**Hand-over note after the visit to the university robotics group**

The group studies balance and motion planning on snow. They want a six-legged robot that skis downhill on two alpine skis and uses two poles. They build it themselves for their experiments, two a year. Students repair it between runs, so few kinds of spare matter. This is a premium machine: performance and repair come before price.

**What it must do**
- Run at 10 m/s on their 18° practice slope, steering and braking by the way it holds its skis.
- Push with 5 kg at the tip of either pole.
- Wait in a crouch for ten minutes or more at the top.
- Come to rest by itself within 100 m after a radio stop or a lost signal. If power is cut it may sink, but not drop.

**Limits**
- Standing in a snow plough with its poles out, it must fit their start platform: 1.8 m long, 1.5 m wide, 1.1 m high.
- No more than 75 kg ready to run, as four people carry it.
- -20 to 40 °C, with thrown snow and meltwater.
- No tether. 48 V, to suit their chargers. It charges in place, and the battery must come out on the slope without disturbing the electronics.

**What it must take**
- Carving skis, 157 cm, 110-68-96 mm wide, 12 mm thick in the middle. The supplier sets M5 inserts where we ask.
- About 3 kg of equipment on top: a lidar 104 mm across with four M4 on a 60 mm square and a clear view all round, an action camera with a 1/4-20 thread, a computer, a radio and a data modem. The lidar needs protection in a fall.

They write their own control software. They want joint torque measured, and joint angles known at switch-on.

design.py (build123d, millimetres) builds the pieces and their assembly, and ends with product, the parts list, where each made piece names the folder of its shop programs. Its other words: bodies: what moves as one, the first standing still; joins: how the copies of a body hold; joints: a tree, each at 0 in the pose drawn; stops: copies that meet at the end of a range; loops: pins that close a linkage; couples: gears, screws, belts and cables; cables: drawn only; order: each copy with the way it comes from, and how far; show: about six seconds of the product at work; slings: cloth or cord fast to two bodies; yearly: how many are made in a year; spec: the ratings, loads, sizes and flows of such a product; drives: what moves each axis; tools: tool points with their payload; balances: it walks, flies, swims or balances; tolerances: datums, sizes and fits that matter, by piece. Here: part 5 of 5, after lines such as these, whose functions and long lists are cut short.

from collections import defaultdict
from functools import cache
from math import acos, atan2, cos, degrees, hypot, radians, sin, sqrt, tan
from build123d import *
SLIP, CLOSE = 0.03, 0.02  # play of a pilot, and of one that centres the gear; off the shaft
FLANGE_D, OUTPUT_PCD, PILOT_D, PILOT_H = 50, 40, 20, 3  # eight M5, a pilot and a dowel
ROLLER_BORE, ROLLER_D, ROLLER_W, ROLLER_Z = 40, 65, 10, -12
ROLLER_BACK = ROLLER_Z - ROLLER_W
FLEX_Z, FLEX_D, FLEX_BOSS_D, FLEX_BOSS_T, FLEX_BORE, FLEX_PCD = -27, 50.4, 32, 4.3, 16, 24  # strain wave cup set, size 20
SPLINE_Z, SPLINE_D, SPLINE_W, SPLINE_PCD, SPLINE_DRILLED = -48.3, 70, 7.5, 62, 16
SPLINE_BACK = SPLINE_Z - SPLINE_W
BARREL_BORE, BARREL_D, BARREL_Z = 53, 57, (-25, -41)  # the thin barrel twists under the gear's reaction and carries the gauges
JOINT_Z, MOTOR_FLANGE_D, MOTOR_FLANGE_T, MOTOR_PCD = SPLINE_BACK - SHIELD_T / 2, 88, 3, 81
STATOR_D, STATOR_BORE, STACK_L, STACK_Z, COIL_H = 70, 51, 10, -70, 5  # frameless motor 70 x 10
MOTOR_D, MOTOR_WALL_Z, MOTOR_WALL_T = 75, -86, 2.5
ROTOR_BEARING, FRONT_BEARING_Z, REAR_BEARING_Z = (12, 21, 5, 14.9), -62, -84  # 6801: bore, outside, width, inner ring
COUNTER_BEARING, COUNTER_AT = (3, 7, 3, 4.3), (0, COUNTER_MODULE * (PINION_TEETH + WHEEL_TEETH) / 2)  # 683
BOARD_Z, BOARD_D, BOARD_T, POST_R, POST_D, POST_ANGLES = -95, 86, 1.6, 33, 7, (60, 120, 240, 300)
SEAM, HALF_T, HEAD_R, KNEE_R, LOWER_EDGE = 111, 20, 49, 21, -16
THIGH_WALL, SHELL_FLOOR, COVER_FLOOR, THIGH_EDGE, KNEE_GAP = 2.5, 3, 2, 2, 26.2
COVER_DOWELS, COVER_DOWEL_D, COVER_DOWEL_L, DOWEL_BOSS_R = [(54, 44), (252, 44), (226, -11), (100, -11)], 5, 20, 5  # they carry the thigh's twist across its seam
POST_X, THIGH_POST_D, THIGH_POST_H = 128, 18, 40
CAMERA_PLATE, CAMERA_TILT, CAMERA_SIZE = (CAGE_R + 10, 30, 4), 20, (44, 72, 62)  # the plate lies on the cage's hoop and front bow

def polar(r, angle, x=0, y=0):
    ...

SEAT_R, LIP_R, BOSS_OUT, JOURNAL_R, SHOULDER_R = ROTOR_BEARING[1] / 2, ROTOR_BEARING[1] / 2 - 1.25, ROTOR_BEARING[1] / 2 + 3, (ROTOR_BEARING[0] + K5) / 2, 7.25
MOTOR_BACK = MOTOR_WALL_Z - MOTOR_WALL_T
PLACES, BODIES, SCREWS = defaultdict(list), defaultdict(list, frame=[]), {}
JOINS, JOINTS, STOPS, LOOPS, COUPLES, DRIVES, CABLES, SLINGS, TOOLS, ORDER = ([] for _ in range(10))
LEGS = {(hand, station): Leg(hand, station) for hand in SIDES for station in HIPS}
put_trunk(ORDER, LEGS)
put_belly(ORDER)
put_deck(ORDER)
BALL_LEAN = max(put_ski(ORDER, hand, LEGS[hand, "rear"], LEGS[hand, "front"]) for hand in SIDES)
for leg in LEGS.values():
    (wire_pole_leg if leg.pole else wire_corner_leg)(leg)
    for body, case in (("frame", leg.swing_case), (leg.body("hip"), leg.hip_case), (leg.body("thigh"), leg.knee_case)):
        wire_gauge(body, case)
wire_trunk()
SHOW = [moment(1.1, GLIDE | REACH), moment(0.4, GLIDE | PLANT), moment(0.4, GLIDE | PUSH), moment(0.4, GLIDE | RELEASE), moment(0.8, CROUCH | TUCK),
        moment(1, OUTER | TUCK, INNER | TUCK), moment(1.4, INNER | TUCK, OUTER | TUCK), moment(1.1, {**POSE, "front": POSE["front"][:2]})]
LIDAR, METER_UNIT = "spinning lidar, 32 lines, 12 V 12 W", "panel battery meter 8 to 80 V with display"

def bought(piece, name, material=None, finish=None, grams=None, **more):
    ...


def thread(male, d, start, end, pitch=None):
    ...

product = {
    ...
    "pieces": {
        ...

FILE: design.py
        **bought("Battery meter", METER_UNIT, "plastic", "black plastic", 20), **bought("Meter display", METER_UNIT, "glass", "#8fa39a plastic", 2),
        **bought("Camera screw", "knurled camera screw 1/4-20 x 8, with locking patch", "steel", "blackened steel", 16,
                 threads=[thread(True, 6.35, (0, 0, CAMERA_PLATE[2]), (0, 0, CAMERA_PLATE[2] + 4), 1.27)]),
        **bought("Camera", "action camera in its case, with its own cell", "plastic", "#b9bdc2 plastic", 160, threads=[thread(False, 6.35, (0, 0, 0), (0, 0, 4), 1.27)]),
        **{piece: {"bought": size, "finish": "blackened steel"} for piece, size in SCREWS.items()},
    },
    # The gear set asks for its three members in line within 0.03, and square within 0.02. The lengths of housings and can keep the header within the plug's float.
    "tolerances": {
        "Gear housing": {"general": "ISO 2768-mK", "datums": [[0, ROLLER_D / 2 - 2, ROLLER_BACK], [0, ROLLER_D / 2, ROLLER_BACK + 2]],
                         "features": [{"at": [0, ROLLER_D / 2, ROLLER_BACK + 2], "size": "H6"}, {"at": [0, SPLINE_D / 2, SPLINE_Z - 2], "size": "H6", "position": 0.02},
                                      {"at": [0, BARREL_BORE / 2 + 1.5, SPLINE_Z], "place": 0.02}, {"at": [0, (SPLINE_D + MOTOR_D) / 4, JOINT_Z], "place": 0.05}]},
        "Motor housing": {"general": "ISO 2768-fK", "datums": [[0, (STATOR_D + MOTOR_D) / 4, JOINT_Z], [0, SEAT_R, REAR_BEARING_Z - 2]],
                          "features": [{"at": [*polar(POST_R + POST_D / 2 - 1, POST_ANGLES[0]), BOARD_Z], "place": 0.05},
                                       {"at": [*COUNTER_AT, MOTOR_BACK + 2], "size": "H7", "position": 0.05}]},
        **{can: {"general": "ISO 2768-fK"} for can in ("Motor can", "Black motor can", "Knee can")},
        "Output flange": {"general": "ISO 2768-mK", "datums": [[0, FLANGE_D / 2 - 2, ROLLER_Z], [0, ROLLER_BORE / 2, ROLLER_Z - 2]],
                          "features": [{"at": [0, ROLLER_BORE / 2, ROLLER_Z - 2], "size": "h6"}, {"at": [0, (FLEX_BORE - CLOSE) / 2, FLEX_Z - 2], "size": "h6", "position": 0.02},
                                       {"at": [0, FLEX_BOSS_D / 2 - 0.8, FLEX_Z], "place": 0.02}]},
        "Bearing shield": {"general": "ISO 2768-mK", "datums": [[0, BARREL_BORE / 2 + 1.5, SPLINE_BACK], [0, (SPLINE_D - CLOSE) / 2, SPLINE_BACK - 2]],
                           "features": [{"at": [0, (SPLINE_D - CLOSE) / 2, SPLINE_BACK - 2], "size": "h6"},
                                        {"at": [0, SEAT_R + CLOSE / 2, FRONT_BEARING_Z - 2], "size": "H6", "position": 0.02}]},
        **{f"Thigh {half}": {"general": "ISO 2768-mK", "datums": [[POST_X, LOWER_EDGE + THIGH_WALL / 2, 0], *([*at, z] for at in COVER_DOWELS[:2])],
                             "features": [{"at": [*at, z], "size": "H7", "position": 0.03} for at in COVER_DOWELS]}  # all four dowels enter the cover at once
           for half, z in (("shell right", -2), ("shell left", 2), ("cover right", 2), ("cover left", -2))},
    },
    "bodies": dict(BODIES),
    "joins": JOINS,
    "joints": JOINTS,
    "stops": STOPS,
    "loops": LOOPS,
    "couples": COUPLES,
    "slings": SLINGS,
    "drives": DRIVES,
    "tools": TOOLS,
    "balances": True,  # it needs no balancing on its skis, but its joints have no brakes: without power it sinks on to its stops
    # 48 V, 100 A, 135 at peak: battery with its main fuse, contactor, power board, and a 20 A fuse to each drive. The controller holds the drives' sum within this.
    # The battery is charged through the socket in the left wall and its own protection board. Above 56.6 V the board switches the brake resistor on.
    # The power button feeds the converter and the stop chain: the stop receiver's relay, then the control computer's watchdog relay. The closed chain
    # precharges the rail, and at 88% of the battery's voltage the contactor closes. The button cuts all drives at once. Radio stop, loss of its signal and watchdog
    # cut them after 15 s, by a timer on the power board, and leave the computers on. In that time the robot ploughs to a halt, turns across the slope and lies down:
    # the control computer reads the chain at its stop input, and drivers whose bus falls silent go to the plough by themselves.
    # Whenever the drives are cut, the power board shorts their rail through 0.11 ohm, and the motors brake every joint to under 1 rad/s.
    # Each of the 18 drivers has a cable of its own (2 x 1.5 mm2, 15 A at peak torque, and the leg's CAN pair); it feeds its motor's three leads,
    # reads the magnets of rotor and counter wheel with two chips on its board, and the torque gauge through the white lead. The joints have no brakes.
    # 12 V, 12 A: converter, fed through a 5 A fuse and the power button, and a 4 A fuse to each of both computers, lidar, modem, radio and stop receiver;
    # the control computer feeds the inertial unit. Ethernet runs from lidar and modem to the perception computer, and from it, the radio and the service socket
    # to the control computer. The antennas screw on the radio's sockets. Of the plugs in the trunk only the battery's are drawn
    "cables": CABLES,
    "order": ORDER,
    "show": SHOW,
    "spec": {"grams": 56000, "volts": 48, "celsius": [-20, 40]},
}
